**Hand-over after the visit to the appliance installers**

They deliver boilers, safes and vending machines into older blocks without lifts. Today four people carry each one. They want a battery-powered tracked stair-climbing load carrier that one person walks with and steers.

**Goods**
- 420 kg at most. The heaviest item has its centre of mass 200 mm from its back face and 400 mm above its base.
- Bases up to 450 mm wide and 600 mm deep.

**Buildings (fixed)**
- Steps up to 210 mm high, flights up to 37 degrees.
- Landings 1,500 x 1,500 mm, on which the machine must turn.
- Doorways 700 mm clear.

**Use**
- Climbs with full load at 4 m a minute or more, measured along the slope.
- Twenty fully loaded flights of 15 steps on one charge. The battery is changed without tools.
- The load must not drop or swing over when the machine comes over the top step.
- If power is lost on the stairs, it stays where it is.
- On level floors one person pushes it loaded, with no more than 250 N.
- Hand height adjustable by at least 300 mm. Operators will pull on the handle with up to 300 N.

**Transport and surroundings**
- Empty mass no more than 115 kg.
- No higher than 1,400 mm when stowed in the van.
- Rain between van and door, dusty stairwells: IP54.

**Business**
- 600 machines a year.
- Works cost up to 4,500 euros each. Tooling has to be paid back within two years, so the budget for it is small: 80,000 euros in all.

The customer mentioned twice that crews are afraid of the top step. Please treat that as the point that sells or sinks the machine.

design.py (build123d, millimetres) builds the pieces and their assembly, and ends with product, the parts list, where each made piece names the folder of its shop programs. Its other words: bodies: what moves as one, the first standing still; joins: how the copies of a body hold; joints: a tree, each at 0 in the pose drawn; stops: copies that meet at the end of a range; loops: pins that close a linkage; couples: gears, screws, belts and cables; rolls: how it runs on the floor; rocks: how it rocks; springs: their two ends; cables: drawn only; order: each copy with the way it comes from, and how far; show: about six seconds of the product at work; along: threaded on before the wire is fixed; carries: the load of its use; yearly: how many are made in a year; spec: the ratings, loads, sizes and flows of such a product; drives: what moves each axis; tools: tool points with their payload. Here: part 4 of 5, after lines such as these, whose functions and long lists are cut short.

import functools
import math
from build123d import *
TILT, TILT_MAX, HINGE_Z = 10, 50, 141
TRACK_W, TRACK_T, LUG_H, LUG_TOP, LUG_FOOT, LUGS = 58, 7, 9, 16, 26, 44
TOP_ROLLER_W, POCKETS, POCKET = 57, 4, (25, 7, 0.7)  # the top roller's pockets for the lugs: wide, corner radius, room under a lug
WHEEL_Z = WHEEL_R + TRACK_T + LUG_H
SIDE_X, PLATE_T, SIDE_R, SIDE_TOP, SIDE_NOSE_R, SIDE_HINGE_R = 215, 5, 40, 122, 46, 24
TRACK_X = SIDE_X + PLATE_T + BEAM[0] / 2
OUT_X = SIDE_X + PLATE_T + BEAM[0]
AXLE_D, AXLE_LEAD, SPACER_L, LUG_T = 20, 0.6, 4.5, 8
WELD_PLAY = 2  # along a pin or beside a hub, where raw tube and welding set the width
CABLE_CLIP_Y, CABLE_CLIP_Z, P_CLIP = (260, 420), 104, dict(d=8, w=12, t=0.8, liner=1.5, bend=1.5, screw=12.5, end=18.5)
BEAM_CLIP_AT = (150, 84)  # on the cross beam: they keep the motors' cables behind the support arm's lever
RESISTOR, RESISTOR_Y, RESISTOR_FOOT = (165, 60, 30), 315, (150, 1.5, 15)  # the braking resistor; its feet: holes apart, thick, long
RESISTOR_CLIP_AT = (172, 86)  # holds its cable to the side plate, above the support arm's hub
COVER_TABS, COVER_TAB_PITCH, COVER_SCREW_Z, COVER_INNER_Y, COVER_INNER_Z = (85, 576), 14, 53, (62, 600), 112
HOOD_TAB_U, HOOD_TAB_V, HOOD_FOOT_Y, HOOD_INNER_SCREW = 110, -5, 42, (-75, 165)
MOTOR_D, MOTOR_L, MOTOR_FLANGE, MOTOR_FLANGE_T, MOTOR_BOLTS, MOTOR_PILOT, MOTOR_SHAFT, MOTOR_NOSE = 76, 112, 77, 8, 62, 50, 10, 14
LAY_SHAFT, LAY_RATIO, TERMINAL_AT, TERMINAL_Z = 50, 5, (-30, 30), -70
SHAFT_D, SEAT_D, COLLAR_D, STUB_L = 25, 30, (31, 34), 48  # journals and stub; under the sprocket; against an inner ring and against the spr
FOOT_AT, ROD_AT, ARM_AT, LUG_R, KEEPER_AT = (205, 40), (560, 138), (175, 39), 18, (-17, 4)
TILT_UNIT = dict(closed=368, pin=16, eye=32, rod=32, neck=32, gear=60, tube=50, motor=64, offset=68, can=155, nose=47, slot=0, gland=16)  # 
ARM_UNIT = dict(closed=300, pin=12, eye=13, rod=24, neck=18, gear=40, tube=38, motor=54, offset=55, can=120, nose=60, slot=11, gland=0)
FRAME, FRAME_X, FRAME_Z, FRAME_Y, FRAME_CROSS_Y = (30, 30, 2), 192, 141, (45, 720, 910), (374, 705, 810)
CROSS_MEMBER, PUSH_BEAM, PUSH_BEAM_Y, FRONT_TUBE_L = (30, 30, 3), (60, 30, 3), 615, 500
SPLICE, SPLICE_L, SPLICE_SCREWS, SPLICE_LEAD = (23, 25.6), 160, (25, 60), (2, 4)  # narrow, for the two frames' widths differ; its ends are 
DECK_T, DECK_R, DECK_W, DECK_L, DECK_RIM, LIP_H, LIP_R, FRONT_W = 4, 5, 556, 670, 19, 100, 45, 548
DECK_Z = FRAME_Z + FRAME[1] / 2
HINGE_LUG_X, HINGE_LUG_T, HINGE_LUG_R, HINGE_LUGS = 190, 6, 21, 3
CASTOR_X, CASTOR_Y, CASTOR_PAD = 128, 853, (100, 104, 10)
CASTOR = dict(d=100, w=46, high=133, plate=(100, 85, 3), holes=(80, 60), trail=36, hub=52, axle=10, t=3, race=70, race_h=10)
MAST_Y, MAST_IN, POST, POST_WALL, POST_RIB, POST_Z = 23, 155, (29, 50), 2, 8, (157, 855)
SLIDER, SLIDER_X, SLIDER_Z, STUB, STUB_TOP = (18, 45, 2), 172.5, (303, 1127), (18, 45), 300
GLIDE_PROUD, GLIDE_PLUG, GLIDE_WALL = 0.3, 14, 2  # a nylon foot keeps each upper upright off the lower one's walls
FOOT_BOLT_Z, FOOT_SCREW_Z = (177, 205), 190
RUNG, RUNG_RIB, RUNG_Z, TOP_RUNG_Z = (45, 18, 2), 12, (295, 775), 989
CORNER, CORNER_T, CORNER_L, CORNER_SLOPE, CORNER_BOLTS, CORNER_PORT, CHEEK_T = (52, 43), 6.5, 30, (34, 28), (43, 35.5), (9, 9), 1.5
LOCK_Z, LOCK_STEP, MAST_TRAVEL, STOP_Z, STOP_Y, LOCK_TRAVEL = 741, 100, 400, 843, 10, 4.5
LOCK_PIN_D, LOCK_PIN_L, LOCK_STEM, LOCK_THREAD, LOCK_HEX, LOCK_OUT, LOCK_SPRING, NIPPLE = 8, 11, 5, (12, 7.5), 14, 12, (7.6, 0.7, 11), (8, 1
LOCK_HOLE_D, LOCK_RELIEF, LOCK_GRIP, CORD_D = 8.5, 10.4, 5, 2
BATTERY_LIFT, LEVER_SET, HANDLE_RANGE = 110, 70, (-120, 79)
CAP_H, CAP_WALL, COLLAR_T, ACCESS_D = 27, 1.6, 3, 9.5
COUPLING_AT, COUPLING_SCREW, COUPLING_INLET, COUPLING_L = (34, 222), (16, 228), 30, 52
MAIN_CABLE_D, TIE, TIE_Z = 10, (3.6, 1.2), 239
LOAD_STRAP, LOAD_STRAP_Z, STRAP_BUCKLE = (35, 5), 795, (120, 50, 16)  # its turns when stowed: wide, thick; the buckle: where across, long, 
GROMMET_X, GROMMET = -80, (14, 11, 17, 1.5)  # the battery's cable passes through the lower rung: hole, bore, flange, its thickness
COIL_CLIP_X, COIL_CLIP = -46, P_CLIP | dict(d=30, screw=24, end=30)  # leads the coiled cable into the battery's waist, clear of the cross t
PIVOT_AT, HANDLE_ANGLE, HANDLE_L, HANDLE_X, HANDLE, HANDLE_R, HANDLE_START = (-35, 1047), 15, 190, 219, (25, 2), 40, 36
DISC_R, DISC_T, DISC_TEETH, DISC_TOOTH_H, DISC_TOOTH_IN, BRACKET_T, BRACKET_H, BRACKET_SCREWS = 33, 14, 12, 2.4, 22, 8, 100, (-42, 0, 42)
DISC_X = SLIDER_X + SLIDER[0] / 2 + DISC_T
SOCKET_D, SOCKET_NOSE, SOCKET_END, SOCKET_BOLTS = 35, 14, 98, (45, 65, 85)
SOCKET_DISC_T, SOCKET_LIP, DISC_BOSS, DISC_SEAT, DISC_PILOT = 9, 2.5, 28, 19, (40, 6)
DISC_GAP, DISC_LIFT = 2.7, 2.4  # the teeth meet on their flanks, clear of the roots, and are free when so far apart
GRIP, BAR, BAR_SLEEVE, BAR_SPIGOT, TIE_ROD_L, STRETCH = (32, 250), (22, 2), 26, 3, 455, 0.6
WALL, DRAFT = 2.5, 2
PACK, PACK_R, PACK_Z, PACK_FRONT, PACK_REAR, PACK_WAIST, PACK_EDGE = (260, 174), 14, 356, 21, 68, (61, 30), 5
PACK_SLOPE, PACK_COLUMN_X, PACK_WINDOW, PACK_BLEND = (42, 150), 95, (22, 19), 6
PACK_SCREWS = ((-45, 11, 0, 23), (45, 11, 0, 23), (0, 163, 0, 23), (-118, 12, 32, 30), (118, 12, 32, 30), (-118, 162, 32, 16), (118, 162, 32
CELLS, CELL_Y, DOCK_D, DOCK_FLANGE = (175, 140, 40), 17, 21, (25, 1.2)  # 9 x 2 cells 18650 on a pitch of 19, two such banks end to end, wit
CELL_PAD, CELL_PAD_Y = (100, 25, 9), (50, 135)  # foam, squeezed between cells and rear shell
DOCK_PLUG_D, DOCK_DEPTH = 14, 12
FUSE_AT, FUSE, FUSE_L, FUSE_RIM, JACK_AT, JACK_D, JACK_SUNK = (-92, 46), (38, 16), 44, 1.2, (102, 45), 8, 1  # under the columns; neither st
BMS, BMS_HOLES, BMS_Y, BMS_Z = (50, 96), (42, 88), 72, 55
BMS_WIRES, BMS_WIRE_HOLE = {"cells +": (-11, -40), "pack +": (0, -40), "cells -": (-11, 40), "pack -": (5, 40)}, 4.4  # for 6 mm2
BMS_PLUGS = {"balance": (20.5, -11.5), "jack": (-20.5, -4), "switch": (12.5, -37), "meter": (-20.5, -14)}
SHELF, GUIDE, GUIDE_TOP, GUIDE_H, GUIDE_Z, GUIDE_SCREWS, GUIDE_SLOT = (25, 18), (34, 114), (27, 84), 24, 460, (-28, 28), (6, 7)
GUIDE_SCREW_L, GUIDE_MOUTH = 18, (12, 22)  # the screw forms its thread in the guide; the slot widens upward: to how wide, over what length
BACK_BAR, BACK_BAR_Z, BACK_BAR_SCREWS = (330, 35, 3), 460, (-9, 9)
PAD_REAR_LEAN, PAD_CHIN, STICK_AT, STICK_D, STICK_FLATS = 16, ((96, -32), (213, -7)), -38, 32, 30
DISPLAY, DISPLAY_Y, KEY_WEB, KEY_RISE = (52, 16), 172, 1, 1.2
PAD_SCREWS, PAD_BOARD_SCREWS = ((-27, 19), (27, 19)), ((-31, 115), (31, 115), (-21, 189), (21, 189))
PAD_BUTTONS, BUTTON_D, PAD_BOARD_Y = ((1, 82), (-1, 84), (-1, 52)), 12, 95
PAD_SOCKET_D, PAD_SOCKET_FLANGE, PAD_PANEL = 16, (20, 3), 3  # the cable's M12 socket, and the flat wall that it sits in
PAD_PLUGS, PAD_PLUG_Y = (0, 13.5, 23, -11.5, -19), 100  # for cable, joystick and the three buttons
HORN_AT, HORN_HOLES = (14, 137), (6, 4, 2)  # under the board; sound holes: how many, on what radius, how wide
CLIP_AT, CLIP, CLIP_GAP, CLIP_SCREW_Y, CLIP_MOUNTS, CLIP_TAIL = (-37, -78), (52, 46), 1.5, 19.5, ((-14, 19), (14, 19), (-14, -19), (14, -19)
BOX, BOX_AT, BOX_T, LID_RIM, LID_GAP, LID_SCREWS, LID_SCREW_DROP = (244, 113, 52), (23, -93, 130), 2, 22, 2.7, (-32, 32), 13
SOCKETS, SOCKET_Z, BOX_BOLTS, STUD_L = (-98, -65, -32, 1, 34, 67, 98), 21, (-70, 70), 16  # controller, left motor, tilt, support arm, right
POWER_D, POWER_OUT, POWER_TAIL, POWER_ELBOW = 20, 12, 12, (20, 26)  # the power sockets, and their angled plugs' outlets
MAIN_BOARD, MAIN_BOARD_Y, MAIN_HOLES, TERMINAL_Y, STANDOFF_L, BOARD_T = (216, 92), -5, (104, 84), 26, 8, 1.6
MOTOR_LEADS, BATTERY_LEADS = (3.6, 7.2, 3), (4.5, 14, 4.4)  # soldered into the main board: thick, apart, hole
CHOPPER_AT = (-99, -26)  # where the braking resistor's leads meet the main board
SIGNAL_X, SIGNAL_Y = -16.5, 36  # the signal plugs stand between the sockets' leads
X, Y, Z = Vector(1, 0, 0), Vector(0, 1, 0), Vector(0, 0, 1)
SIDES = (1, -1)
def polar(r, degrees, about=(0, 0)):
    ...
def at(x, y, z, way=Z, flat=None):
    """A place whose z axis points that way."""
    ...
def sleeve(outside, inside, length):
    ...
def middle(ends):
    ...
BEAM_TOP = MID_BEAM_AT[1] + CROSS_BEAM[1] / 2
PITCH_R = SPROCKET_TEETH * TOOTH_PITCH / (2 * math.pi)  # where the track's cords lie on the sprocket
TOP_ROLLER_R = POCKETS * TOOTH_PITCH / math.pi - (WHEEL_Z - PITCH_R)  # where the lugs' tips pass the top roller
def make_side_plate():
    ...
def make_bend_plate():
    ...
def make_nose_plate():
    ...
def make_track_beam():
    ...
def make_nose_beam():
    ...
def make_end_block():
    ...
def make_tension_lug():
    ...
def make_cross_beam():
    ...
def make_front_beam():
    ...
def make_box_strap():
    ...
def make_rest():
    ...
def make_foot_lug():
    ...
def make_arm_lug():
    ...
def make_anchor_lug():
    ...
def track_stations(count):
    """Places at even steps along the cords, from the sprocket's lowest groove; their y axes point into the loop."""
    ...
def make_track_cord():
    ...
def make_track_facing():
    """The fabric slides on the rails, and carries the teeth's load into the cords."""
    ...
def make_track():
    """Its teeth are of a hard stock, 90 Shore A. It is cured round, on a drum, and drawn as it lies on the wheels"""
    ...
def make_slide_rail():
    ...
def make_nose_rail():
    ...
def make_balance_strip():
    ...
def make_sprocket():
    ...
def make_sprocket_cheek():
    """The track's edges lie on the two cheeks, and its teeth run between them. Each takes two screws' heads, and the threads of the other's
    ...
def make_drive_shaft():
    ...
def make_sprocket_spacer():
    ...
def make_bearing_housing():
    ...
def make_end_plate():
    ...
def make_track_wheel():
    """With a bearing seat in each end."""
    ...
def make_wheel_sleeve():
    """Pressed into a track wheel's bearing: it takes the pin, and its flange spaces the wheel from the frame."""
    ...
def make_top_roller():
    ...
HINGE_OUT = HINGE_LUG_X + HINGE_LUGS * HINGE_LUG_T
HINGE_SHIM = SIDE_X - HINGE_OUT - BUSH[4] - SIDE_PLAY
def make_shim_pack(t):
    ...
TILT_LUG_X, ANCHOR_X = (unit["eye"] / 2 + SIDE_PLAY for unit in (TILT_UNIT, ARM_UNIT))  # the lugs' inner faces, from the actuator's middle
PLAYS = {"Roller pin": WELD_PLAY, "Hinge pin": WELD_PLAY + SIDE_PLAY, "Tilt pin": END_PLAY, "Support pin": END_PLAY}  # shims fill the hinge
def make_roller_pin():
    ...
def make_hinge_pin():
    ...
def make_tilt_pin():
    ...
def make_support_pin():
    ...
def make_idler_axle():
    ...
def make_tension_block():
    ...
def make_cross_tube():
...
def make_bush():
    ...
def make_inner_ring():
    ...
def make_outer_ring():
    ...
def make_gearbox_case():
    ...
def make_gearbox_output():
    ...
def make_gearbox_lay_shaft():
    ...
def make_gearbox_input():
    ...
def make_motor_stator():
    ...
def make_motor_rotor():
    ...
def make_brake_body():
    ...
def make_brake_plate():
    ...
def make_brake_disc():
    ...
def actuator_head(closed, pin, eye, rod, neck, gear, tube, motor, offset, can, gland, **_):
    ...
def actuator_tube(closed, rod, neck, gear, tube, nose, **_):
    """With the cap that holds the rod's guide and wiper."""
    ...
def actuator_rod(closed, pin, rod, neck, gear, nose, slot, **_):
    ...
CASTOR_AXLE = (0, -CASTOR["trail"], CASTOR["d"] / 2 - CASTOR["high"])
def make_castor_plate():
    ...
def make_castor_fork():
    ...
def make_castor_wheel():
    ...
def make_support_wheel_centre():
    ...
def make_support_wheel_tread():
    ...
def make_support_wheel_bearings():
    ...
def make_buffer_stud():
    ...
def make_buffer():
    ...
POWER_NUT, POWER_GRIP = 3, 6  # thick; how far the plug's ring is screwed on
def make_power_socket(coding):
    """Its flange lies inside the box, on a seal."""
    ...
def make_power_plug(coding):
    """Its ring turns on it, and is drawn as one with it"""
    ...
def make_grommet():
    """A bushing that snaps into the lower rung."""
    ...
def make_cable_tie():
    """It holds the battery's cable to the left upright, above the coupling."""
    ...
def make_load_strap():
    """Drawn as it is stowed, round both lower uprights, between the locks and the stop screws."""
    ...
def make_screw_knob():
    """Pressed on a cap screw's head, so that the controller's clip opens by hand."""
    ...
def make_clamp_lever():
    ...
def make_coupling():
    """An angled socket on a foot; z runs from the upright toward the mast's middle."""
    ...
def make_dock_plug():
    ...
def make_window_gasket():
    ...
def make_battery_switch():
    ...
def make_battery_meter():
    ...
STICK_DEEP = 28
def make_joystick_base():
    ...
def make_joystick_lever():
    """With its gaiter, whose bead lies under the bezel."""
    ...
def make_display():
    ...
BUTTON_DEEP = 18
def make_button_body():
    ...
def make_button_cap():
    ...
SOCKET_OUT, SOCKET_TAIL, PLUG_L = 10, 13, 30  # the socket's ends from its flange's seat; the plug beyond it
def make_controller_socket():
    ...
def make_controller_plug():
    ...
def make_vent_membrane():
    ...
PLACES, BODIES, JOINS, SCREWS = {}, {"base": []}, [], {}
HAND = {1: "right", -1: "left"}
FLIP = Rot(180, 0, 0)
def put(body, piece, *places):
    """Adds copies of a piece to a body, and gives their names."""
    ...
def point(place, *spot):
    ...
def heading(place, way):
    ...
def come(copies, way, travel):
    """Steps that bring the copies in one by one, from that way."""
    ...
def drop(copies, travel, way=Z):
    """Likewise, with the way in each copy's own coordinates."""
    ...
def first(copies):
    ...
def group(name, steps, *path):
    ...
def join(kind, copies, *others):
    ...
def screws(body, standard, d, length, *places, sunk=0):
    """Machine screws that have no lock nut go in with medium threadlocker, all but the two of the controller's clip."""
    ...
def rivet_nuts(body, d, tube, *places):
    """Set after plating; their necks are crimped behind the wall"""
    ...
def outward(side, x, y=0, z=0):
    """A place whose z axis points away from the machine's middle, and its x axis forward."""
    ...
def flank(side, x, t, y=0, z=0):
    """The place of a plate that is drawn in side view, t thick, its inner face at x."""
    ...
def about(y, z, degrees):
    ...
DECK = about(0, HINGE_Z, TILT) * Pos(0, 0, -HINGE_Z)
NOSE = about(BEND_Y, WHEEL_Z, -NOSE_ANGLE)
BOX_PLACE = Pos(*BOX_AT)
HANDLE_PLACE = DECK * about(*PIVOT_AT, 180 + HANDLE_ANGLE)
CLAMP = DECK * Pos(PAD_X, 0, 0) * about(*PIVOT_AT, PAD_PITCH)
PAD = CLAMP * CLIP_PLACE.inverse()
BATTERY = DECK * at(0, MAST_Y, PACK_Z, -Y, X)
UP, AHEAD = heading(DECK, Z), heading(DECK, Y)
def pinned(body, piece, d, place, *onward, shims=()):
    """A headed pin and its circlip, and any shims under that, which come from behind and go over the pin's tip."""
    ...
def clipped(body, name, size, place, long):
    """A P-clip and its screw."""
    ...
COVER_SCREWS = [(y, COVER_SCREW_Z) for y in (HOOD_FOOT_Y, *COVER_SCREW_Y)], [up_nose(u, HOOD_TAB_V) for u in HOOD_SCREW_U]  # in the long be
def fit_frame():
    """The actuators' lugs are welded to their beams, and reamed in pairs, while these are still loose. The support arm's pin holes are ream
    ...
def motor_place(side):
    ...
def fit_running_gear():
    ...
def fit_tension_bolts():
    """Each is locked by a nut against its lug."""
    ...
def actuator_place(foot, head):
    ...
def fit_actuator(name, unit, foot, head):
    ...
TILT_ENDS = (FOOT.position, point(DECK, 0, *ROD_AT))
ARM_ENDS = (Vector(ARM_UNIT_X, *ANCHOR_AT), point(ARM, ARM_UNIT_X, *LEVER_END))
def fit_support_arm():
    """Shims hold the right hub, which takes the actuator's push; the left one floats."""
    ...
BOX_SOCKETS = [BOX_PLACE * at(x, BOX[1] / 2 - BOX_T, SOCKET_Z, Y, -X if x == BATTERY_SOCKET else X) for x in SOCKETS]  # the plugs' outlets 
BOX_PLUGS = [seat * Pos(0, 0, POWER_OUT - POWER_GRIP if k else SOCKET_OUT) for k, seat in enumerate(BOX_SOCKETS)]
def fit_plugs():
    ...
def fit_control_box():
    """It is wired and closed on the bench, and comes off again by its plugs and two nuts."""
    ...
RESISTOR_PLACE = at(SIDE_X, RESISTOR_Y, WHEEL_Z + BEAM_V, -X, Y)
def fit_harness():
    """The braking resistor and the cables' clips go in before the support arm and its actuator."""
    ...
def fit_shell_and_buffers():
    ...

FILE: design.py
def fit_covers():
    steps = []
    for s in SIDES:
        steps += come(put("base", f"{HAND[s].title()} nose cover", Pos(s * TRACK_X, 0, 0)), heading(NOSE, Z), 200)
        steps += come(put("base", f"{HAND[s].title()} track cover", Pos(s * TRACK_X, 0, 0)), Z, 110)
        inner = [HOOD_INNER_SCREW, *[(y, COVER_INNER_Z) for y in COVER_INNER_Y]]
        steps += screws("base", "ISO7380", 4, 12, *[outward(s, TRACK_X + COVER_HALF, *spot) for spots in COVER_SCREWS for spot in spots])
        steps += screws("base", "ISO7380", 4, 6, *[outward(s, TRACK_X + COVER_IN, *spot) * FLIP for spot in inner])
    return steps


def castor_place(side):
    return DECK * Pos(side * CASTOR_X, CASTOR_Y, FRAME_Z - FRAME[1] / 2 - CASTOR_PAD[2])


def fit_platform():
    """The subframe, and the plates that go on it once it is hinged. The rod lugs are welded and reamed on the loose push beam. Subframe and front frame are welded in one jig,
    and the splices' screws are tightened only when both are together."""

    def across(piece, y):
        return put("platform", piece, DECK * at(0, y, FRAME_Z, X, Y))

    def rails(piece, ends):
        return put("platform", piece, *[DECK * at(s * FRAME_X, middle(ends), FRAME_Z, Y, X) for s in SIDES])

    rear = across("Rear tube", FRAME_Y[0] + FRAME[0] / 2)
    main = join("weld", rails("Frame rail", MAIN_RAIL_Y), *rear)
    push = across("Push beam", PUSH_BEAM_Y)
    cross = join("weld", across("Cross member", FRAME_CROSS_Y[0]) + across("Cross member", FRAME_CROSS_Y[1]) + push, *main)
    lugs = join("weld", put("platform", "Rod lug", *[DECK * flank(s, TILT_LUG_X, LUG_T, *ROD_AT) for s in SIDES]), *push)
    steps = first(rear) + come(main + cross[:2], UP, 40) + group("push beam", first(push) + come(lugs, -AHEAD, 30), 40 * UP)
    for s in SIDES:
        lugs = join("weld", put("platform", "Hinge lug", *[DECK * flank(s, HINGE_LUG_X + k * HINGE_LUG_T, HINGE_LUG_T, 0, HINGE_Z) for k in range(HINGE_LUGS)]), *rear)
        stub = join("weld", put("platform", "Mast stub", DECK * Pos(s * SLIDER_X, STUB_Y, middle(STUB_Z))), *rear)
        steps += come(lugs + stub, -AHEAD, 30) + drop(join("press", put("platform", "Bush", DECK * outward(s, HINGE_OUT, 0, HINGE_Z)), *lugs), 20)
    splices = [DECK * at(s * (FRAME_X + (FRAME[0] - SPLICE[0]) / 2 - FRAME[2]), FRAME_Y[1], FRAME_Z, Y, s * X) for s in SIDES]

    def splice_screws(half):
        return screws("platform", "ISO7380", 6, 14, *[p * at(SPLICE[0] / 2 + FRAME[2], 0, half * z, X) for p in splices for z in SPLICE_SCREWS])

    def deck_nuts(spots, tube_under):
        return [step for x, y in spots for step in rivet_nuts("platform", 4, tube_under(x), DECK * Pos(x, y, DECK_Z))]

    def deck(piece, spots):
        plate = put("platform", piece, DECK * Pos(0, 0, DECK_Z + DECK_T))
        return [{"put": plate, "path": [30 * UP, 100 * AHEAD]}] + screws("platform", "ISO10642", 4, 16, *[DECK * Pos(x, y, DECK_Z + DECK_T) for x, y in spots])

    steps += drop(put("platform", "Splice", *splices), SPLICE_L / 2 + 5) + splice_screws(-1) + deck_nuts(DECK_SCREWS, lambda x: main[x < 0])
    plates = deck("Load plate", DECK_SCREWS)

    tube = across("Front tube", FRAME_Y[2] - FRAME[0] / 2)
    short = join("weld", rails("Front rail", FRONT_RAIL_Y), *tube)
    member = join("weld", across("Cross member", FRAME_CROSS_Y[2]), *short)
    front = first(tube) + come(short + member, UP, 40) + come(join("weld", put("platform", "Castor pad", *map(castor_place, SIDES)), *tube, *member), -UP, 20)
    for s in SIDES:
        seat, fork = castor_place(s), f"{HAND[s]} castor"
        front += [{"put": put("platform", "Castor plate", seat) + put(fork, "Castor fork", seat) + put(f"{fork} wheel", "Castor wheel", seat * at(*CASTOR_AXLE, X)), "from": -UP, "travel": 20}]
        front += screws("platform", "ISO4017", 8, 12, *[seat * at(a * CASTOR["holes"][0] / 2, b * CASTOR["holes"][1] / 2, -CASTOR["plate"][2], -Z) for a in SIDES for b in SIDES])
    front += deck_nuts(FRONT_SCREWS, lambda x: short[x < 0] if abs(x) == FRAME_X else tube[0]) + deck("Front plate", FRONT_SCREWS)
    return steps, plates + group("front plate", front, (SPLICE_L / 2 + 10) * AHEAD) + splice_screws(1)


def post_place(side, x=MAST_IN):
    return DECK * Pos(side * x, MAST_Y, 0) * Rot(0, 0, 90 - 90 * side)


def lock_place(side):
    return post_place(side) * at(0, 0, LOCK_Z, -X)


COUPLING = DECK * at(-MAST_IN, *COUPLING_AT, X, Y)
DOCK = DECK * Pos(0, MAST_Y, PACK_Z)
COIL_SEAT = DECK * at(COIL_CLIP_X, MAST_Y - RUNG[0] / 2, RUNG_Z[0], -Y, X)


def fit_mast():
    posts = [put("platform", f"{HAND[s].title()} upright", post_place(s))[0] for s in SIDES]
    shelf = put("platform", "Battery shelf", DECK * at(0, MAST_Y, SHELF_Z, X, Y))
    dock = drop(put("platform", "Dock plug", DOCK), 35, -Z) + screws("platform", "ISO4026", 5, 6, DOCK * at(0, DOCK_PLUG_D / 2 - 0.05 + 6, -SHELF[1] / 2, Y))
    steps = first(posts[:1]) + group("shelf", first(shelf) + dock, -30 * X)
    rungs = [put("platform", piece, DECK * at(0, MAST_Y, z, X, Y))[0] for piece, z in zip(("Lower rung", "Rung"), RUNG_Z)]
    steps += come(rungs + posts[1:], -X, 30) + drop(join("snap", put("platform", "Grommet", DECK * Pos(GROMMET_X, MAST_Y, RUNG_Z[0] + RUNG[1] / 2)), rungs[0]), RUNG[1] + 5)
    steps += rivet_nuts("platform", 5, rungs[0], COIL_SEAT * Pos(COIL_CLIP["screw"], 0, 0))
    for s in SIDES:
        frame = post_place(s)
        for way, z in zip((-1, 1), RUNG_Z):
            corner = DECK * at(s * MAST_IN, MAST_Y, z + way * RUNG[1] / 2, s * way * Y, -s * X)
            steps += drop(put("platform", "Corner bracket", corner), 50) + screws("platform", "ISO7380", 6, 20, corner * at(CORNER_BOLTS[0], CORNER_T, 0, Y)) + screws("platform", "ISO7380", 6, 14, corner * at(CORNER_T, CORNER_BOLTS[1], 0, X))
            for k in SIDES:
                steps += drop(put("platform", "Corner cheek", corner * Pos(0, 0, k * (CORNER_L + CHEEK_T) / 2 - CHEEK_T / 2)), 20, k * Z) + screws("platform", "ISO7045", 4, 8, corner * at(*CORNER_PORT, k * (CORNER_L / 2 + CHEEK_T), k * Z))
        steps += drop(put("platform", "Battery guide", frame * at(0, 0, GUIDE_Z, -X, Y)), 30)
        steps += drop(put("platform", "Guide screw", *[frame * at(POST_RIB, 0, z, X) for z in GUIDE_SCREW_Z]), GUIDE_SCREW_L + POST[0])
        steps += screws("platform", "ISO10642", 4, 16, frame * at(POST_RIB, 0, SHELF_Z, X), sunk=POST[0] - POST_RIB)
    bar = DECK * at(0, MAST_Y + POST[1] / 2, BACK_BAR_Z, Y, X)
    steps += drop(put("platform", "Back bar", bar), 20) + screws("platform", "ISO7380", 4, 10, *[bar * Pos(x, y, BACK_BAR[2]) for x, y in BACK_BAR_HOLES])
    steps += drop(put("platform", "Coupling", COUPLING), 20) + screws("platform", "ISO7380", 4, 8, DECK * at(2 - MAST_IN, *COUPLING_SCREW, X))
    steps += [{"put": join("tie", put("platform", "Cable tie", DECK * Pos(-MAST_IN, MAST_Y, TIE_Z)), posts[1]), "in_place": "tied"}]
    strap = join("tie", put("platform", "Load strap", DECK * Pos(0, MAST_Y, LOAD_STRAP_Z)), *posts)
    return steps + drop(strap, POST_Z[1] - LOAD_STRAP_Z + LOAD_STRAP[0])  # closed in its buckle, it slips over the uprights' open tops


def sleeved(length, *places):
    """Screws across an upper upright, each in its sleeve."""
    seats = [p * Pos(0, 0, CRUSH_PROUD) for p in places]
    return drop(put("mast", "Crush sleeve", *[p * Pos(0, 0, -CRUSH_L) for p in seats]), CRUSH_L + 2) + screws("mast", "ISO7380", 6, length, *seats)


def fit_handle():
    """The sockets go on their pilots, and the handle's legs into them. Two nuts clamp the tie rod to the left socket, so it can't turn with the lever."""
    sockets, bodies = [HANDLE_PLACE * outward(s, DISC_X) for s in SIDES], ("right socket", "handle")
    tube = put("handle", "Handle", HANDLE_PLACE)
    grip = join("press", put("handle", "Grip", HANDLE_PLACE * at(-GRIP[1] / 2, HANDLE_L, 0, X)), *tube)
    rod = put("handle", "Tie rod", sockets[1] * Pos(0, 0, DISC_SEAT + 12))
    steps = group("tie rod", first(rod) + drop(put("handle", "Nut M8", sockets[1] * Pos(0, 0, DISC_GAP) * FLIP), 45, -Z), -(TIE_ROD_L + 5) * X)
    steps += drop([put(body, "Handle socket", seat)[0] for body, seat in zip(bodies, sockets)], 50)
    steps += group("handle", first(tube) + [{"put": grip, "along": tube[0]}], 80 * heading(HANDLE_PLACE, Y))
    for s, body in zip(SIDES, bodies):
        bolts = [HANDLE_PLACE * at(s * HANDLE_X, y, -SOCKET_FLAT, -Z) for y in SOCKET_BOLTS]
        steps += screws(body, "ISO7380", 5, 40, *bolts) + drop(put(body, "Lock nut M5", *[p * Pos(0, 0, -2 * SOCKET_FLAT) * FLIP for p in bolts]), 12)
    right, left = (DECK * outward(s, DISC_X + DISC_SEAT, *PIVOT_AT) for s in SIDES)
    steps += drop(put("lever", "Large washer M8", right) + put("handle", "Large washer M8", left), 20)
    return steps + drop(put("handle", "Lock nut M8", left * Pos(0, 0, 2)), 15) + drop(put("lever", "Clamp lever", right * Pos(0, 0, 2) * Rot(0, 0, LEVER_SET)), 20)


def fit_slide():
    posts = put("mast", "Upper upright", *[post_place(s, SLIDER_X) for s in SIDES])
    steps = first(posts[:1]) + come(put("mast", "Top rung", DECK * at(0, MAST_Y, TOP_RUNG_Z, X, Y)) + posts[1:], -X, 30)
    steps += sleeved(35, *[DECK * outward(s, SLIDER_X + SLIDER[0] / 2, MAST_Y, TOP_RUNG_Z) for s in SIDES])
    bar = put("mast", "Pivot bar", DECK * at(-BAR_L / 2, *PIVOT_AT, X, Y))
    sheath = join("press", put("mast", "Bar sleeve", DECK * at(-BAR_SLEEVE_L / 2, *PIVOT_AT, X)), *bar)
    for s, post in zip(SIDES, posts):
        steps += drop(put("mast", "Handle bracket", DECK * outward(s, DISC_X - DISC_T, *PIVOT_AT)), 20)
        steps += sleeved(25, *[DECK * outward(s, SLIDER_IN, MAST_Y, PIVOT_AT[1] + z) * FLIP for z in BRACKET_SCREWS])
        steps += drop(put("platform", "Mast collar", post_place(s) * Pos(0, 0, POST_Z[1])), POST_Z[1] - SLIDER_Z[0] + 10, -Z)
        steps += drop(join("press", put("mast", "Mast glide", post_place(s, SLIDER_X) * Pos(0, 0, SLIDER_Z[0])), post), GLIDE_PLUG + 5, -Z)
        steps += drop(join("press", put("mast", "Mast cap", post_place(s, SLIDER_X) * Pos(0, 0, SLIDER_Z[1] + CAP_WALL - CAP_H)), post), CAP_H + 5)
        if s > 0:
            steps += group("pivot bar", first(bar) + drop(sheath, BAR_L + 5), -20 * X)
    steps += fit_handle()
    steps = group("upper mast", steps, (POST_Z[1] - STUB_TOP + 10) * UP) + screws("platform", "ISO4026", 5, 12, *[post_place(s) * at(0, STOP_Y, STOP_Z, -X) for s in SIDES])
    steps += screws("platform", "ISO10642", 3, 8, *[post_place(s) * Pos(*spot, POST_Z[1] + COLLAR_T) for s in SIDES for spot in COLLAR_SCREWS])
    for s in SIDES:
        seat, bolt = lock_place(s), f"{HAND[s]} lock pin"
        pin = put(bolt, "Lock pin", seat)
        lock = first(put("platform", "Lock body", seat)) + drop(put("platform", "Lock spring", seat * Pos(0, 0, LOCK_NECK)), 20, -Z) + drop(pin, 30, -Z) + drop(join("crimp", put(bolt, "Cord nipple", seat * Pos(0, 0, LOCK_OUT)), *pin), 10)
        steps += group(f"{HAND[s]} lock", lock, -s * 20 * X)
    return steps


def fit_mast_feet():
    bolts = [post_place(s) * at(0, 0, z, -X, Y) for s in SIDES for z in FOOT_BOLT_Z]
    nuts = [p * Pos(0, 0, -POST[0]) * FLIP for p in bolts]
    steps = screws("platform", "ISO7380", 8, 40, *bolts) + drop(put("platform", "Washer M8", *nuts), 15) + drop(put("platform", "Lock nut M8", *[p * Pos(0, 0, 1.6) for p in nuts]), 15)
    return steps + screws("platform", "ISO7380", 5, 10, *[DECK * at(s * SLIDER_X, MAST_Y - POST[1] / 2, FOOT_SCREW_Z, -Y) for s in SIDES])


def top_roller_place(side):
    """Turned so that a pocket takes the nearest lug."""
    lug = min(track_stations(LUGS), key=lambda place: (place.position - Vector(0, HINGE_Z)).length)
    ahead = (Vector(0, HINGE_Z) - lug.position).dot(heading(lug, X))
    return at(side * TRACK_X, 0, HINGE_Z, X, Y) * Rot(0, 0, lug.orientation.Z + 90 + math.degrees(ahead / (TOP_ROLLER_R + WHEEL_Z - PITCH_R)))


def fit_hinge(platform):
    """The platform is let down over the tilt actuator's rod; each top roller is laid on its slack track and pinned at once."""
    foot, head = (at(*(end + (TILT_LUG_X + LUG_T) * X), X) for end in TILT_ENDS)
    steps = [{"put": fit_actuator("Tilt actuator", TILT_UNIT, *TILT_ENDS), "from": TILT_ENDS[1] - TILT_ENDS[0], "travel": 200}] + pinned("tilt actuator", "Tilt pin", TILT_UNIT["pin"], foot)
    steps += group("platform", platform, 300 * Z)
    for s in SIDES:
        body, place = f"{HAND[s]} top roller", top_roller_place(s)
        roller = put(body, "Top roller", place)
        bushes = join("press", put(body, "Bush", *[place * at(0, 0, k * TOP_ROLLER_W / 2, k * Z) for k in SIDES]), *roller)
        steps += group(body, first(roller) + drop(bushes, 20), 110 * heading(NOSE, Z)) + come(put("base", "Hinge shim pack", outward(s, SIDE_X - HINGE_SHIM, 0, HINGE_Z)), Z, 40)
        steps += pinned("base", "Hinge pin", AXLE_D, outward(s, OUT_X + PLATE_T, 0, HINGE_Z), shims=put("base", "Shim pack", outward(s, HINGE_LUG_X - PLAYS["Hinge pin"], 0, HINGE_Z)))
    return steps + pinned("tilt actuator rod", "Tilt pin", TILT_UNIT["pin"], head, -60 * UP, 300 * X)


def pack_bottom(x, z):
    return BATTERY * Pos(x, lean(z), z) * Rot(-DRAFT, 0, 0) * at(0, 0, 0, -Y, X)


BMS_PLACE = BATTERY * at(PACK_COLUMN_X, BMS_Y, BMS_Z + BOARD_T, -Z, X)
JACK = BATTERY * at(JACK_AT[0], lean(JACK_AT[1]) + JACK_SUNK, JACK_AT[1], -Y, X)
WINDOWS = {s: BATTERY * PACK_PANEL * Pos(s * PACK_COLUMN_X, 0, 0) for s in SIDES}


def fit_battery():
    """The shells' seam, like the controller's, is closed on a bead of sealant, which isn't drawn"""
    rear, front = put("battery", "Battery rear shell", BATTERY), put("battery", "Battery front shell", BATTERY)
    steps = first(rear) + drop(put("battery", "Window gasket", *WINDOWS.values()), 20)
    steps += drop(join("snap", put("battery", "Battery switch", WINDOWS[1]) + put("battery", "Battery meter", WINDOWS[-1]), *rear), 20)
    steps += come(join("snap", put("battery", "Fuse holder", pack_bottom(*FUSE_AT)), *rear), heading(pack_bottom(*FUSE_AT), Z), FUSE_L + 5)
    steps += drop(put("battery", "Charging jack", JACK), 18) + drop(put("battery", "Charging jack nut", JACK * Pos(0, 0, JACK_SUNK - WALL - lean(JACK_D)) * FLIP), 15)
    steps += drop(put("battery", "Battery board", BMS_PLACE), 70) + screws("battery", "TAPPING", 2.9, 9.5, *[BATTERY * at(x, y, BMS_Z, -Z) for x, y in BMS_POSTS])
    steps += come(put("battery", "Dock socket", BATTERY * at(0, 0, 0, Y)), AHEAD, 30)
    steps += come(join("glue", put("battery", "Cell pad", *[BATTERY * Pos(0, y, PACK_WAIST[1] - WALL) for y in CELL_PAD_Y]), *rear), AHEAD, 40)
    cells = put("battery", "Cell block", BATTERY * Pos(0, CELL_Y, WALL - PACK_FRONT))
    steps += group("cells", first(front) + come(cells, -AHEAD, 45), 45 * AHEAD)
    steps += screws("battery", "TAPPING", 3.5, 16, *[BATTERY * at(x, y, z - PACK_SEAT, -Z) for x, y, z, _ in PACK_SCREWS], sunk=PACK_REAR - 15)
    return group("battery", steps, (BATTERY_LIFT + 40) * UP, -150 * AHEAD)


STICK = PAD * STICK_DECK * Pos(0, STICK_AT, 0)
BUTTONS = [PAD * place for place in BUTTON_PLACES]
PAD_SOCKET = PAD * at(0, 0, 0, -Y)
CHIN_SLOPE = math.degrees(math.atan2(PAD_CHIN[1][1] - PAD_CHIN[0][1], PAD_CHIN[1][0] - PAD_CHIN[0][0]))
HORN_VENT = PAD * Pos(HORN_AT[0], 0, 0) * about(*PAD_CHIN[0], CHIN_SLOPE) * Pos(0, (HORN_AT[1] - PAD_CHIN[0][0]) / math.cos(math.radians(CHIN_SLOPE)), WALL)


def fit_controller():
    upper, lower = put("mast", "Controller upper shell", PAD), put("mast", "Controller lower shell", PAD)
    board, under = put("mast", "Controller board", PAD * Pos(0, 0, -BOARD_T)), heading(PAD, -Z)
    steps = first(upper) + [{"put": put("mast", "Joystick base", STICK) + put("mast", "Joystick lever", STICK), "from": heading(STICK, Z), "travel": STICK_DEEP + 5}]
    steps += drop(put("mast", "Joystick nut", STICK * Pos(0, 0, -WALL) * FLIP), 70) + come(put("mast", "Keypad", PAD), under, 25)
    steps += group("controller board", first(board) + drop(join("solder", put("mast", "Display", PAD * Pos(0, DISPLAY_Y, 0)), *board), 10), 25 * under)
    for k, (kind, seat) in enumerate(zip(("Stop button", "Button", "Button"), BUTTONS), 1):
        button = put("mast", f"{kind} body", seat)
        button += join("press", put("mast", f"{kind} cap", seat), button[0])
        steps += group(f"button {k}", first(button) + drop(put("mast", f"{kind} nut", seat * Pos(0, 0, -WALL - 0.4) * FLIP), BUTTON_DEEP), 20 * under)
    steps += come(put("mast", "Controller socket", PAD_SOCKET), under, 20)
    seat = CLAMP * at(0, 0, 0, X, Y)
    saddle, jaw = put("mast", "Clip saddle", seat), put("mast", "Clip jaw", seat)
    join("clamp", saddle + jaw, "Bar sleeve-1")
    foot = first(lower) + drop(join("glue", put("mast", "Vent membrane", HORN_VENT), *lower), 30) + drop(saddle, 20, -Y) + screws("mast", "ISO7045", 4, 10, *[CLAMP * Pos(x, y, CLIP_H + WALL) for x, y in CLIP_MOUNTS])
    steps += group("controller foot", foot, 40 * under)
    for length, spots, z in ((13, PAD_SCREWS, 0), (9.5, PAD_BOARD_SCREWS, -BOARD_T)):
        steps += screws("mast", "TAPPING", 2.9, length, *[PAD * at(x, y, z - PAD_SEAT, -Z) for x, y in spots], sunk=30)
    steps += drop(put("mast", "Controller socket nut", PAD_SOCKET * Pos(0, 0, PAD_PANEL)), SOCKET_OUT) + drop(put("mast", "Controller plug", PAD_SOCKET * Pos(0, 0, SOCKET_OUT)), 12)
    steps = group("controller", steps, 40 * heading(CLAMP, Z)) + [{"put": jaw, "path": [15 * heading(CLAMP, -Z), -100 * AHEAD - 60 * UP]}]
    seats = [CLAMP * at(0, s * CLIP_SCREW_Y, 2 - CLIP_H, -Z) for s in SIDES]
    for k, (step, knob) in enumerate(zip(screws("mast", "ISO4762", 5, 30, *seats), put("mast", "Screw knob", *seats)), 1):
        knobbed = first(step["put"]) + drop(join("press", [knob], *step["put"]), 8)
        steps += group(f"clip screw {k}", knobbed, 33 * step["from"], 70 * X, 250 * heading(CLAMP, -Y))
    return steps


ORDER = fit_frame() + fit_running_gear() + fit_harness() + fit_support_arm() + fit_control_box() + fit_plugs() + fit_shell_and_buffers()
SUBFRAME, PLATES = fit_platform()
ORDER += fit_hinge(SUBFRAME + group("lower mast", fit_mast(), 160 * UP) + fit_mast_feet()) + fit_tension_bolts() + fit_covers() + PLATES
ORDER += fit_slide() + fit_controller() + clipped("platform", "Coil", COIL_CLIP, COIL_SEAT, 16) + fit_battery()


# ---------------------------------------------------------------- cables


def cable(d, finish, *runs):
    """Each run is a body, a place on it and the points that the cable passes there."""
    stations = [(body, point(place, *spot)) for body, place, *spots in runs for spot in spots]
    spots = [stations[0][1], *[spot for _, spot in stations], stations[-1][1]]
    ways = [((c - b).normalized() if c != b else b * 0) + ((b - a).normalized() if a != b else b * 0) for a, b, c in zip(spots, spots[1:], spots[2:])]
    return {"d": d, "finish": finish, "through": [[body, spot, way.normalized()] for (body, spot), way in zip(stations, ways)]}


def from_plug(k):
    """Out of the angled plug on the control box's socket k."""
    return ("base", BOX_PLUGS[k], *[(0, POWER_ELBOW[1] + more, POWER_ELBOW[0]) for more in (0, 6)])


def box_leads():
    """From the sockets' tails down to the main board: two power leads from each, and the signal leads to a plug beside them."""
    tail, top = BOX[1] / 2 - BOX_T - POWER_TAIL, STANDOFF_L + BOARD_T
    leads = [cable(4, "grey rubber", ("base", BOX_SOCKETS[0], (0, 0, -SOCKET_TAIL), (0, 0, -SOCKET_TAIL - 2)), ("base", BOX_PLACE, (SOCKETS[0], TERMINAL_Y + 3, SOCKET_Z - 1), (SOCKETS[0], TERMINAL_Y, top + 6)))]
    for x, (d, apart, _) in LEADS.items():
        leads += [cable(d, finish, ("base", BOX_PLACE, (x + s * 3.6, tail, SOCKET_Z), (x + s * 3.6, tail - 2, SOCKET_Z), (x + s * apart / 2, TERMINAL_Y + 4, SOCKET_Z - 3), (x + s * apart / 2, TERMINAL_Y, top))) for s, finish in PAIR]
    (d, apart, _), (pad_x, pad_y), high = MOTOR_LEADS, CHOPPER_AT, BOX[2] - 10
    for s, finish in PAIR:  # the braking resistor's leads cross the box under its lid
        x, end = SOCKETS[-1] + s * 3.6, pad_x + s * apart / 2
        run = [(x, tail, SOCKET_Z), (x, tail - 2, SOCKET_Z), (x, tail - 12, high - 10), (x - 6, 12 - 3 * s, high), (60, -4 - 3 * s, high), (-60, pad_y - 3 * s, high), (end + 8, pad_y - 2 * s, high - 6), (end, pad_y, top + 10), (end, pad_y, top)]
        leads.append(cable(d, finish, ("base", BOX_PLACE, *run)))
    return leads + [cable(2.5, "grey rubber", ("base", BOX_PLACE, (x, tail, SOCKET_Z + 5), (x, tail - 2, SOCKET_Z + 5), (x - 7, SIGNAL_Y - 2, SOCKET_Z + 9), (x + SIGNAL_X + 2, SIGNAL_Y - 1, SOCKET_Z + 4), (x + SIGNAL_X, SIGNAL_Y, top + 6))) for x in SOCKETS[1:-2]]


def coil():
    """The turns of the controller's cable, from the bottom up: they open under their own weight. The lowest lie on the base, the rest pass the clip and go with the platform."""
    line, spots = Edge.make_spline([Vector(spot) for spot in COIL_LINE]), []
    for k in range(4 * COIL_TURNS + 1):
        part = k / (4 * COIL_TURNS)
        t = (part + part**2) / 2
        way = line.tangent_at(t)
        spots.append(tuple(point(at(*line.position_at(t), way, Y.cross(way)), *polar(COIL_R, 90 * k + 180), 0)))
    return ("base", DECK, *spots[: 4 * COIL_LOW]), ("platform", DECK, *spots[4 * COIL_LOW :])


COIL_TURNS, COIL_LOW, COIL_R = 48, 5, 12
COIL_LINE = ((-116, -70, 210), (-96, -38, 242), (-62, -18, 265), *[(COIL_CLIP_X, MAST_Y - RUNG[0] / 2 - COIL_AXIS, RUNG_Z[0] + z) for z in (-9, 9)], (-45, -24, PACK_Z), (-46, -48, 560), (-52, -130, 938))
PAIR = ((1, "red rubber"), (-1, "black rubber"))  # the two leads of a switch lie side by side
WORLD, OVER_BEAM, ALONG_SIDE = Pos(), BEAM_TOP + CLIP_AXIS, SIDE_X - CLIP_AXIS


def over_beam(k, aside=0):
    """From a plug forward, under the platform's rear tube and up on to the cross beam."""
    x = BOX_AT[0] + SOCKETS[k]
    return from_plug(k), ("base", WORLD, (x, -4, 99), (x, 16, 91), (x, 38, 97), (x + aside, 60, OVER_BEAM))


def motor_cables(s, k):
    start, motor = BOX_AT[0] + SOCKETS[k], motor_place(s)
    end = point(motor, *TERMINAL_AT, TERMINAL_Z)
    through = (-14, -7, 7, 14)
    across = [(start + s * 22, 78, OVER_BEAM), (s * 110, BEAM_CLIP_AT[1], OVER_BEAM), *[(s * (BEAM_CLIP_AT[0] + more), BEAM_CLIP_AT[1], OVER_BEAM) for more in through], (s * 186, 93, OVER_BEAM), (s * 196, 116, OVER_BEAM)]
    run = [*across, (s * 200, 180, OVER_BEAM), *[(s * ALONG_SIDE, y + more, CABLE_CLIP_Z) for y in CABLE_CLIP_Y for more in through], (s * ALONG_SIDE, 480, 114), (s * ALONG_SIDE, 512, 116),
           (s * 185, 543, 108), (s * 125, 547, 94), (end.X + s * 7, 560, end.Z + 1), (end.X, end.Y - 9, end.Z)]
    brake = ("base", motor, *[(*TERMINAL_AT, z) for z in (TERMINAL_Z - 15, -MOTOR_L - 15.6)])
    return [cable(8, "black rubber", *over_beam(k, 5 * s), ("base", WORLD, *run)), cable(4, "black rubber", brake)]


def resistor_cable():
    """Behind the right motor's cable along the cross beam, and then down under it."""
    x, high, end = BOX_AT[0] + SOCKETS[6], OVER_BEAM + 4, RESISTOR_FOOT[2] - RESISTOR[0] / 2
    run = [(x, -4, 99), (x, 16, 91), (x + 1, 37, 97), (x + 10, 58, high - 2), (x + 30, 70, high), (174, 72, high), (198, 81, high - 2), (ALONG_SIDE, 108, OVER_BEAM), (ALONG_SIDE, 134, 96)]
    run += [(ALONG_SIDE, RESISTOR_CLIP_AT[0] + more, RESISTOR_CLIP_AT[1]) for more in (-14, -7, 7, 14)] + [(204, 211, 76)]
    return cable(8, "white rubber", from_plug(6), ("base", WORLD, *run), ("base", RESISTOR_PLACE, *[(end - more, -14, RESISTOR[2] / 2) for more in (12, 0)]))


def actuator_cable(k, name, unit, ends, *spots):
    return cable(7, "black rubber", *over_beam(k), ("base", WORLD, *spots[0]), (name, actuator_place(*ends), *spots[1]))

def make_cables():
    tilt_x, tilt_z, tilt_y = -TILT_UNIT["offset"], TILT_UNIT["neck"] + TILT_UNIT["gear"] / 2, -TILT_UNIT["motor"] / 2 - 1 - TILT_UNIT["gland"]
    can = ARM_UNIT["neck"] + ARM_UNIT["gear"] + ARM_UNIT["can"]
    cables = box_leads() + motor_cables(-1, 1) + motor_cables(1, 4) + [
        resistor_cable(),
        actuator_cable(2, "tilt actuator", TILT_UNIT, TILT_ENDS, [(-9, 90, OVER_BEAM), (-22, 116, OVER_BEAM + 4), (-66, 134, 120), (-94, 160, 126)], [(tilt_x - 18, tilt_y - 30, tilt_z - 24), (tilt_x - 5, tilt_y - 21, tilt_z - 6), (tilt_x, tilt_y - 5, tilt_z), (tilt_x, tilt_y, tilt_z)]),
        actuator_cable(3, "support actuator", ARM_UNIT, ARM_ENDS, [(24, 100, OVER_BEAM), (44, 170, OVER_BEAM + 6)], [(-ARM_UNIT["offset"], 0, can + 40), (-ARM_UNIT["offset"], 0, can)]),
        cable(6, "black rubber", ("base", BOX_PLUGS[0], (0, 0, PLUG_L), (0, 0, PLUG_L + 5)), ("base", WORLD, (-82, 21, 151), (-98, 27, 152), (-113, 19, 154), (-121, -5, 158), (-124, -50, 162), (-128, -80, 178)), *coil(), ("mast", PAD, (-22, -84, -46), (-5, -64, -11)), ("mast", PAD_SOCKET, *[(0, 0, SOCKET_OUT + PLUG_L + more) for more in (5, 0)])),
        cable(4, "grey rubber", ("mast", PAD_SOCKET, (0, 0, -SOCKET_TAIL)), ("mast", PAD, (0, 22, -2), (0, 55, -16), (0, 82, -16), (PAD_PLUGS[0], PAD_PLUG_Y, -8))),
        cable(MAIN_CABLE_D, "black rubber", from_plug(5), ("platform", DECK, (86, 6, 232), (56, 12, 270), (10, 14, 279), (-45, 26, 248)), ("platform", COUPLING, (0, 2, COUPLING_L + 20), (0, 0, COUPLING_L))),
        cable(MAIN_CABLE_D, "black rubber", ("platform", COUPLING, (0, 14, COUPLING_INLET), (0, 18, COUPLING_INLET)),
              ("platform", DECK, (-117, 32, 256), (-102, 28, 263), (-87, 25, 269), *[(GROMMET_X, MAST_Y, RUNG_Z[0] + z) for z in (-12, -6, 6, 11)], (GROMMET_X + 9, MAST_Y, 324), (-50, MAST_Y, 332)), ("platform", DOCK, (-20, 0, -24), (-9, 0, -24))),
        cable(3, "grey rubber", ("mast", STICK, (8, 13, -STICK_DEEP + 6)), ("mast", PAD, (10, 80, -12), (PAD_PLUGS[1], PAD_PLUG_Y, -8))),
    ]
    cables += [
        cable(1.2, finish, ("mast", seat, (s, 0, -BUTTON_DEEP), (s, 0, -BUTTON_DEEP - 2)), ("mast", PAD, (x + s, 92, -12), (x + s, PAD_PLUG_Y, -8))) for seat, x in zip(BUTTONS, PAD_PLUGS[2:]) for s, finish in PAIR
    ]
    top, pads = CELL_Y + CELLS[1], {name: (PACK_COLUMN_X + x, BMS_Y - y, BMS_Z - 4) for name, (x, y) in (BMS_WIRES | BMS_PLUGS).items()}
    over = (CELLS[2] - PACK_FRONT + PACK_WAIST[1]) / 2  # midway between the cell block and the waist
    fuse_in, fuse_out = ((FUSE_AT[0] + s * 10, FUSE_L + 1.5, FUSE_AT[1] - 1.5) for s in (-1, 1))

    def waist(y):
        return [(x, y, over) for x in (-64, -48, 0, 48, 64)]

    def to_dock(s):
        return [(s * x, y, z) for x, y, z in ((48, 23, over), (37, 18, over), (27, 11, 19), (20, 10, 8), (9, 11, 2))]

    cables += [
        cable(4.5, "red rubber", ("battery", BATTERY, (76, top, 10), (76, top + 6, 17), (77, top + 1, 32), (78, 146, 41), (82, 125, 46), pads["cells +"])),
        cable(4.5, "black rubber", ("battery", BATTERY, (76, CELL_Y, 10), (76, CELL_Y - 7, 18), (78, CELL_Y - 1, 36), pads["cells -"])),
        cable(2, "white rubber", ("battery", BATTERY, (CELLS[0] / 2, 87, 10), (97, 87, 17), (110, 85, 38), pads["balance"])),
        cable(4.5, "red rubber", ("battery", BATTERY, pads["pack +"], (84, 96, 34), *waist(90)[::-1], (-88, 82, 32), (fuse_in[0], 62, 43), fuse_in)),
        cable(4.5, "red rubber", ("battery", BATTERY, fuse_out, (fuse_out[0], 56, 42), (-80, 62, 31), (-73, 50, 25), (-62, 32, over), *to_dock(-1))),
        cable(4.5, "black rubber", ("battery", BATTERY, pads["pack -"], (88, 27, 32), (62, 24, over), *to_dock(1))),
        cable(2.5, "grey rubber", ("battery", JACK, (0, 0, -13), (0, 0, -17)), ("battery", BATTERY, (108, 36, 42), (96, 60, 38), (79, 72, 41), pads["jack"])),
        *[cable(1.5, finish, ("battery", WINDOWS[1], (2 * k + s, 0, -12.5), (2 * k + s, 0, -18)), ("battery", BATTERY * Pos(2 * k + s, 0, 0), (104, 128, 42), pads["switch"])) for k in SIDES for s, finish in PAIR],
        *[cable(1.5, finish, ("battery", WINDOWS[-1], (0, s, -10), (0, s, -16)), ("battery", BATTERY * Pos(0, s, 0), (-80, 134, 32), *waist(112), (73, 98, 36), pads["meter"])) for s, finish in PAIR],
    ]
    reach, sag = MAST_IN - LOCK_OUT - NIPPLE[1] + 3, 70
    hang = [(x, MAST_Y, LOCK_Z - sag * math.cos(math.pi / 2 * x / (reach - 8))) for x in range(-92, 93, 23)]
    ends = [(f"{HAND[s]} lock pin", DECK, *[(s * x, MAST_Y, LOCK_Z) for x in (reach, reach - 5)][::-s]) for s in (-1, 1)]
    return cables + [cable(CORD_D, "steel", ends[0], ("platform", DECK, *hang), ends[1]), cable(6, "blue plastic", ("platform", DECK, *hang))]


def copies(piece, shape):
    return [place * shape for place in PLACES[piece]]


if __name__ == "__main__":
    assembly = Compound(
        children=[
            *copies("Side plate", make_side_plate()),  # Side plate
            *copies("Cross beam", make_cross_beam()),  # Cross beam
            *copies("Front beam", make_front_beam()),  # Front beam
            *copies("Box strap", make_box_strap()),  # Box strap
            *copies("Track beam", make_track_beam()),  # Track beam
            *copies("Nose beam", make_nose_beam()),  # Nose beam
            *copies("End block", make_end_block()),  # End block
            *copies("Bend plate", make_bend_plate()),  # Bend plate
            *copies("Nose plate", make_nose_plate()),  # Nose plate
            *copies("Tension lug", make_tension_lug()),  # Tension lug
            *copies("Rest", make_rest()),  # Rest
            *copies("Foot lug", make_foot_lug()),  # Foot lug
            *copies("Arm lug", make_arm_lug()),  # Arm lug
            *copies("Anchor lug", make_anchor_lug()),  # Anchor lug
            *copies("Rivet nut M5", make_rivet_nut(5)),  # Rivet nut M5
            *copies("Rivet nut M4", make_rivet_nut(4)),  # Rivet nut M4
            *copies("Dowel pin", make_dowel()),  # Dowel pin
            *copies("Cross tube", make_cross_tube()),  # Cross tube
            *copies("Tube disc", make_tube_disc()),  # Tube disc
            *copies("Slide rail", make_slide_rail()),  # Slide rail
            *copies("Nose rail", make_nose_rail()),  # Nose rail
            *copies("Balance strip", make_balance_strip()),  # Balance strip
            *copies("Gearbox case", make_gearbox_case()),  # Gearbox case
            *copies("Gearbox output", make_gearbox_output()),  # Gearbox output
            *copies("Gearbox lay shaft", make_gearbox_lay_shaft()),  # Gearbox lay shaft
            *copies("Gearbox input", make_gearbox_input()),  # Gearbox input
            *copies("Motor stator", make_motor_stator()),  # Motor stator
            *copies("Motor rotor", make_motor_rotor()),  # Motor rotor
            *copies("Brake body", make_brake_body()),  # Brake body
            *copies("Brake plate", make_brake_plate()),  # Brake plate
            *copies("Brake disc", make_brake_disc()),  # Brake disc
            *copies("Bearing housing", make_bearing_housing()),  # Bearing housing
            *copies("Drive shaft", make_drive_shaft()),  # Drive shaft
            *copies("Bearing 6005 inner ring", make_inner_ring()),  # Bearing 6005 inner ring
            *copies("Bearing 6005 outer ring", make_outer_ring()),  # Bearing 6005 outer ring
            *copies("Key 8x7x50", make_key(SEAT_D)),  # Key 8x7x50
            *copies("Key 8x7x40", make_key(SHAFT_D)),  # Key 8x7x40
            *copies("Sprocket", make_sprocket()),  # Sprocket
            *copies("Sprocket cheek", make_sprocket_cheek()),  # Sprocket cheek
            *copies("Sprocket spacer", make_sprocket_spacer()),  # Sprocket spacer
            *copies("End plate", make_end_plate()),  # End plate
            *copies("Track wheel", make_track_wheel()),  # Track wheel
            *copies("Wheel sleeve", make_wheel_sleeve()),  # Wheel sleeve
            *copies("Shim pack", make_shim_pack(WELD_PLAY)),  # Shim pack
            *copies("Hinge shim pack", make_shim_pack(HINGE_SHIM)),  # Hinge shim pack
            *copies("Braking resistor", make_braking_resistor()),  # Braking resistor
            *copies("Roller pin", make_roller_pin()),  # Roller pin
            *copies("Circlip 20", make_circlip(20)),  # Circlip 20
            *copies("Track facing", make_track_facing()),  # Track facing
            *copies("Track cord", make_track_cord()),  # Track cord
            *copies("Track", make_track()),  # Track
            *copies("Idler axle", make_idler_axle()),  # Idler axle
            *copies("Tension block", make_tension_block()),  # Tension block
            *copies("Nut M6", make_nut(6, 10, 5.2)),  # Nut M6
            *copies("Arm tube", make_arm_tube()),  # Arm tube
            *copies("Arm bar", make_arm_bar()),  # Arm bar
            *copies("Arm hub", make_arm_hub()),  # Arm hub
            *copies("Arm lever", make_arm_lever()),  # Arm lever
            *copies("Bush", make_bush()),  # Bush
            *copies("Support wheel centre", make_support_wheel_centre()),  # Support wheel centre
            *copies("Support wheel tread", make_support_wheel_tread()),  # Support wheel tread
            *copies("Support wheel bearings", make_support_wheel_bearings()),  # Support wheel bearings
            *copies("Wheel axle", make_wheel_axle()),  # Wheel axle
            *copies("Washer M10", sleeve(20, 10.5, 2)),  # Washer M10
            *copies("Arm pin", make_arm_pin()),  # Arm pin
            *copies("Large washer M6", sleeve(18, 6.4, 1.6)),  # Large washer M6
            *copies("Support actuator head", actuator_head(**ARM_UNIT)),  # Support actuator head
            *copies("Support actuator tube", actuator_tube(**ARM_UNIT)),  # Support actuator tube
            *copies("Support actuator rod", actuator_rod(**ARM_UNIT)),  # Support actuator rod
            *copies("Support pin", make_support_pin()),  # Support pin
            *copies("Circlip 12", make_circlip(12)),  # Circlip 12
            *copies("Control box", make_control_box()),  # Control box
            *copies("Box end", make_box_end()),  # Box end
            *copies("Standoff", make_standoff()),  # Standoff
            *copies("Clinch stud M5", make_clinch_stud()),  # Clinch stud M5
            *copies("Power socket A", make_power_socket("A")),  # Power socket A
            *copies("Power socket B", make_power_socket("B")),  # Power socket B
            *copies("Power socket C", make_power_socket("C")),  # Power socket C
            *copies("Power socket D", make_power_socket("D")),  # Power socket D
            *copies("Power socket E", make_power_socket("E")),  # Power socket E
            *copies("Power socket F", make_power_socket("F")),  # Power socket F
            *copies("Power socket nut", make_nut(POWER_D, 24, POWER_NUT)),  # Power socket nut
            *copies("Power plug A", make_power_plug("A")),  # Power plug A
            *copies("Power plug B", make_power_plug("B")),  # Power plug B
            *copies("Power plug C", make_power_plug("C")),  # Power plug C
            *copies("Power plug D", make_power_plug("D")),  # Power plug D
            *copies("Power plug E", make_power_plug("E")),  # Power plug E
            *copies("Power plug F", make_power_plug("F")),  # Power plug F
            *copies("Main board", make_main_board()),  # Main board
            *copies("Control lid", make_control_lid()),  # Control lid
            *copies("Lid gasket", make_lid_gasket()),  # Lid gasket
            *copies("Lock nut M5", make_nut(5, 8, 4.7, 1.5)),  # Lock nut M5
            *copies("Rear tube", make_rear_tube()),  # Rear tube
            *copies("Frame rail", make_frame_rail()),  # Frame rail
            *copies("Push beam", make_push_beam()),  # Push beam
            *copies("Cross member", make_cross_member()),  # Cross member
            *copies("Hinge lug", make_hinge_lug()),  # Hinge lug
            *copies("Mast stub", make_mast_stub()),  # Mast stub
            *copies("Rod lug", make_rod_lug()),  # Rod lug
            *copies("Splice", make_splice()),  # Splice
            *copies("Load plate", make_load_plate()),  # Load plate
            *copies("Front tube", make_front_tube()),  # Front tube
            *copies("Front rail", make_front_rail()),  # Front rail
            *copies("Castor pad", make_castor_pad()),  # Castor pad
            *copies("Castor plate", make_castor_plate()),  # Castor plate
            *copies("Castor fork", make_castor_fork()),  # Castor fork
            *copies("Castor wheel", make_castor_wheel()),  # Castor wheel
            *copies("Front plate", make_front_plate()),  # Front plate
            *copies("Right upright", make_right_upright()),  # Right upright
            *copies("Left upright", make_left_upright()),  # Left upright
            *copies("Battery shelf", make_battery_shelf()),  # Battery shelf
            *copies("Dock plug", make_dock_plug()),  # Dock plug
            *copies("Lower rung", make_lower_rung()),  # Lower rung
            *copies("Rung", make_rung()),  # Rung
            *copies("Grommet", make_grommet()),  # Grommet
            *copies("Corner bracket", make_corner_bracket()),  # Corner bracket
            *copies("Corner cheek", make_corner_cheek()),  # Corner cheek
            *copies("Battery guide", make_battery_guide()),  # Battery guide
            *copies("Guide screw", make_guide_screw()),  # Guide screw
            *copies("Mast collar", make_mast_collar()),  # Mast collar
            *copies("Back bar", make_back_bar()),  # Back bar
            *copies("Coupling", make_coupling()),  # Coupling
            *copies("Cable tie", make_cable_tie()),  # Cable tie
            *copies("Load strap", make_load_strap()),  # Load strap
            *copies("Washer M8", sleeve(16, 8.4, 1.6)),  # Washer M8
            *copies("Lock nut M8", make_nut(8, 13, 6.8, 2.4)),  # Lock nut M8
            *copies("Top roller", make_top_roller()),  # Top roller
            *copies("Hinge pin", make_hinge_pin()),  # Hinge pin
            *copies("Tilt actuator head", actuator_head(**TILT_UNIT)),  # Tilt actuator head
            *copies("Tilt actuator tube", actuator_tube(**TILT_UNIT)),  # Tilt actuator tube
            *copies("Tilt actuator rod", actuator_rod(**TILT_UNIT)),  # Tilt actuator rod
            *copies("Tilt pin", make_tilt_pin()),  # Tilt pin
            *copies("Circlip 16", make_circlip(16)),  # Circlip 16
            *copies("Drive shell", make_drive_shell()),  # Drive shell
            *copies("Buffer stud", make_buffer_stud()),  # Buffer stud
            *copies("Buffer", make_buffer()),  # Buffer
            *copies("Lock nut M6", make_nut(6, 10, 5.2, 1.8)),  # Lock nut M6
            *copies("Cable clip band", clip_band(**P_CLIP)),  # Cable clip band
            *copies("Cable clip liner", clip_liner(**P_CLIP)),  # Cable clip liner
            *copies("Coil clip band", clip_band(**COIL_CLIP)),  # Coil clip band
            *copies("Coil clip liner", clip_liner(**COIL_CLIP)),  # Coil clip liner
            *copies("Right nose cover", make_right_nose_cover()),  # Right nose cover
            *copies("Right track cover", make_right_track_cover()),  # Right track cover
            *copies("Left nose cover", make_left_nose_cover()),  # Left nose cover
            *copies("Left track cover", make_left_track_cover()),  # Left track cover
            *copies("Upper upright", make_upper_upright()),  # Upper upright
            *copies("Top rung", make_top_rung()),  # Top rung
            *copies("Crush sleeve", make_crush_sleeve()),  # Crush sleeve
            *copies("Pivot bar", make_pivot_bar()),  # Pivot bar
            *copies("Bar sleeve", make_bar_sleeve()),  # Bar sleeve
            *copies("Handle bracket", make_handle_bracket()),  # Handle bracket
            *copies("Mast glide", make_mast_glide()),  # Mast glide
            *copies("Mast cap", make_mast_cap()),  # Mast cap
            *copies("Handle", make_handle()),  # Handle
            *copies("Grip", make_grip()),  # Grip
            *copies("Tie rod", make_tie_rod()),  # Tie rod
            *copies("Nut M8", make_nut(8, 13, 6.8)),  # Nut M8
            *copies("Handle socket", make_handle_socket()),  # Handle socket
            *copies("Large washer M8", sleeve(24, 8.4, 2)),  # Large washer M8
            *copies("Clamp lever", make_clamp_lever()),  # Clamp lever
            *copies("Lock pin", make_lock_pin()),  # Lock pin
            *copies("Lock body", make_lock_body()),  # Lock body
            *copies("Lock spring", make_lock_spring()),  # Lock spring
            *copies("Cord nipple", make_cord_nipple()),  # Cord nipple
            *copies("Controller upper shell", make_controller_upper_shell()),  # Controller upper shell
            *copies("Controller lower shell", make_controller_lower_shell()),  # Controller lower shell
            *copies("Controller board", make_controller_board()),  # Controller board
            *copies("Joystick base", make_joystick_base()),  # Joystick base
            *copies("Joystick lever", make_joystick_lever()),  # Joystick lever
            *copies("Joystick nut", make_nut(STICK_D, 38, 4)),  # Joystick nut
            *copies("Keypad", make_keypad()),  # Keypad
            *copies("Display", make_display()),  # Display
            *copies("Stop button body", make_button_body()),  # Stop button body
            *copies("Stop button cap", make_button_cap()),  # Stop button cap
            *copies("Stop button nut", make_nut(BUTTON_D, 14, 2.5)),  # Stop button nut
            *copies("Button body", make_button_body()),  # Button body
            *copies("Button cap", make_button_cap()),  # Button cap
            *copies("Button nut", make_nut(BUTTON_D, 14, 2.5)),  # Button nut
            *copies("Controller socket", make_controller_socket()),  # Controller socket
            *copies("Clip saddle", make_clip_saddle()),  # Clip saddle
            *copies("Clip jaw", make_clip_jaw()),  # Clip jaw
            *copies("Screw knob", make_screw_knob()),  # Screw knob
            *copies("Vent membrane", make_vent_membrane()),  # Vent membrane
            *copies("Controller socket nut", make_nut(PAD_SOCKET_D, 19, 3)),  # Controller socket nut
            *copies("Controller plug", make_controller_plug()),  # Controller plug
            *copies("Battery rear shell", make_battery_rear_shell()),  # Battery rear shell
            *copies("Battery front shell", make_battery_front_shell()),  # Battery front shell
            *copies("Window gasket", make_window_gasket()),  # Window gasket
            *copies("Battery switch", make_battery_switch()),  # Battery switch
            *copies("Battery meter", make_battery_meter()),  # Battery meter
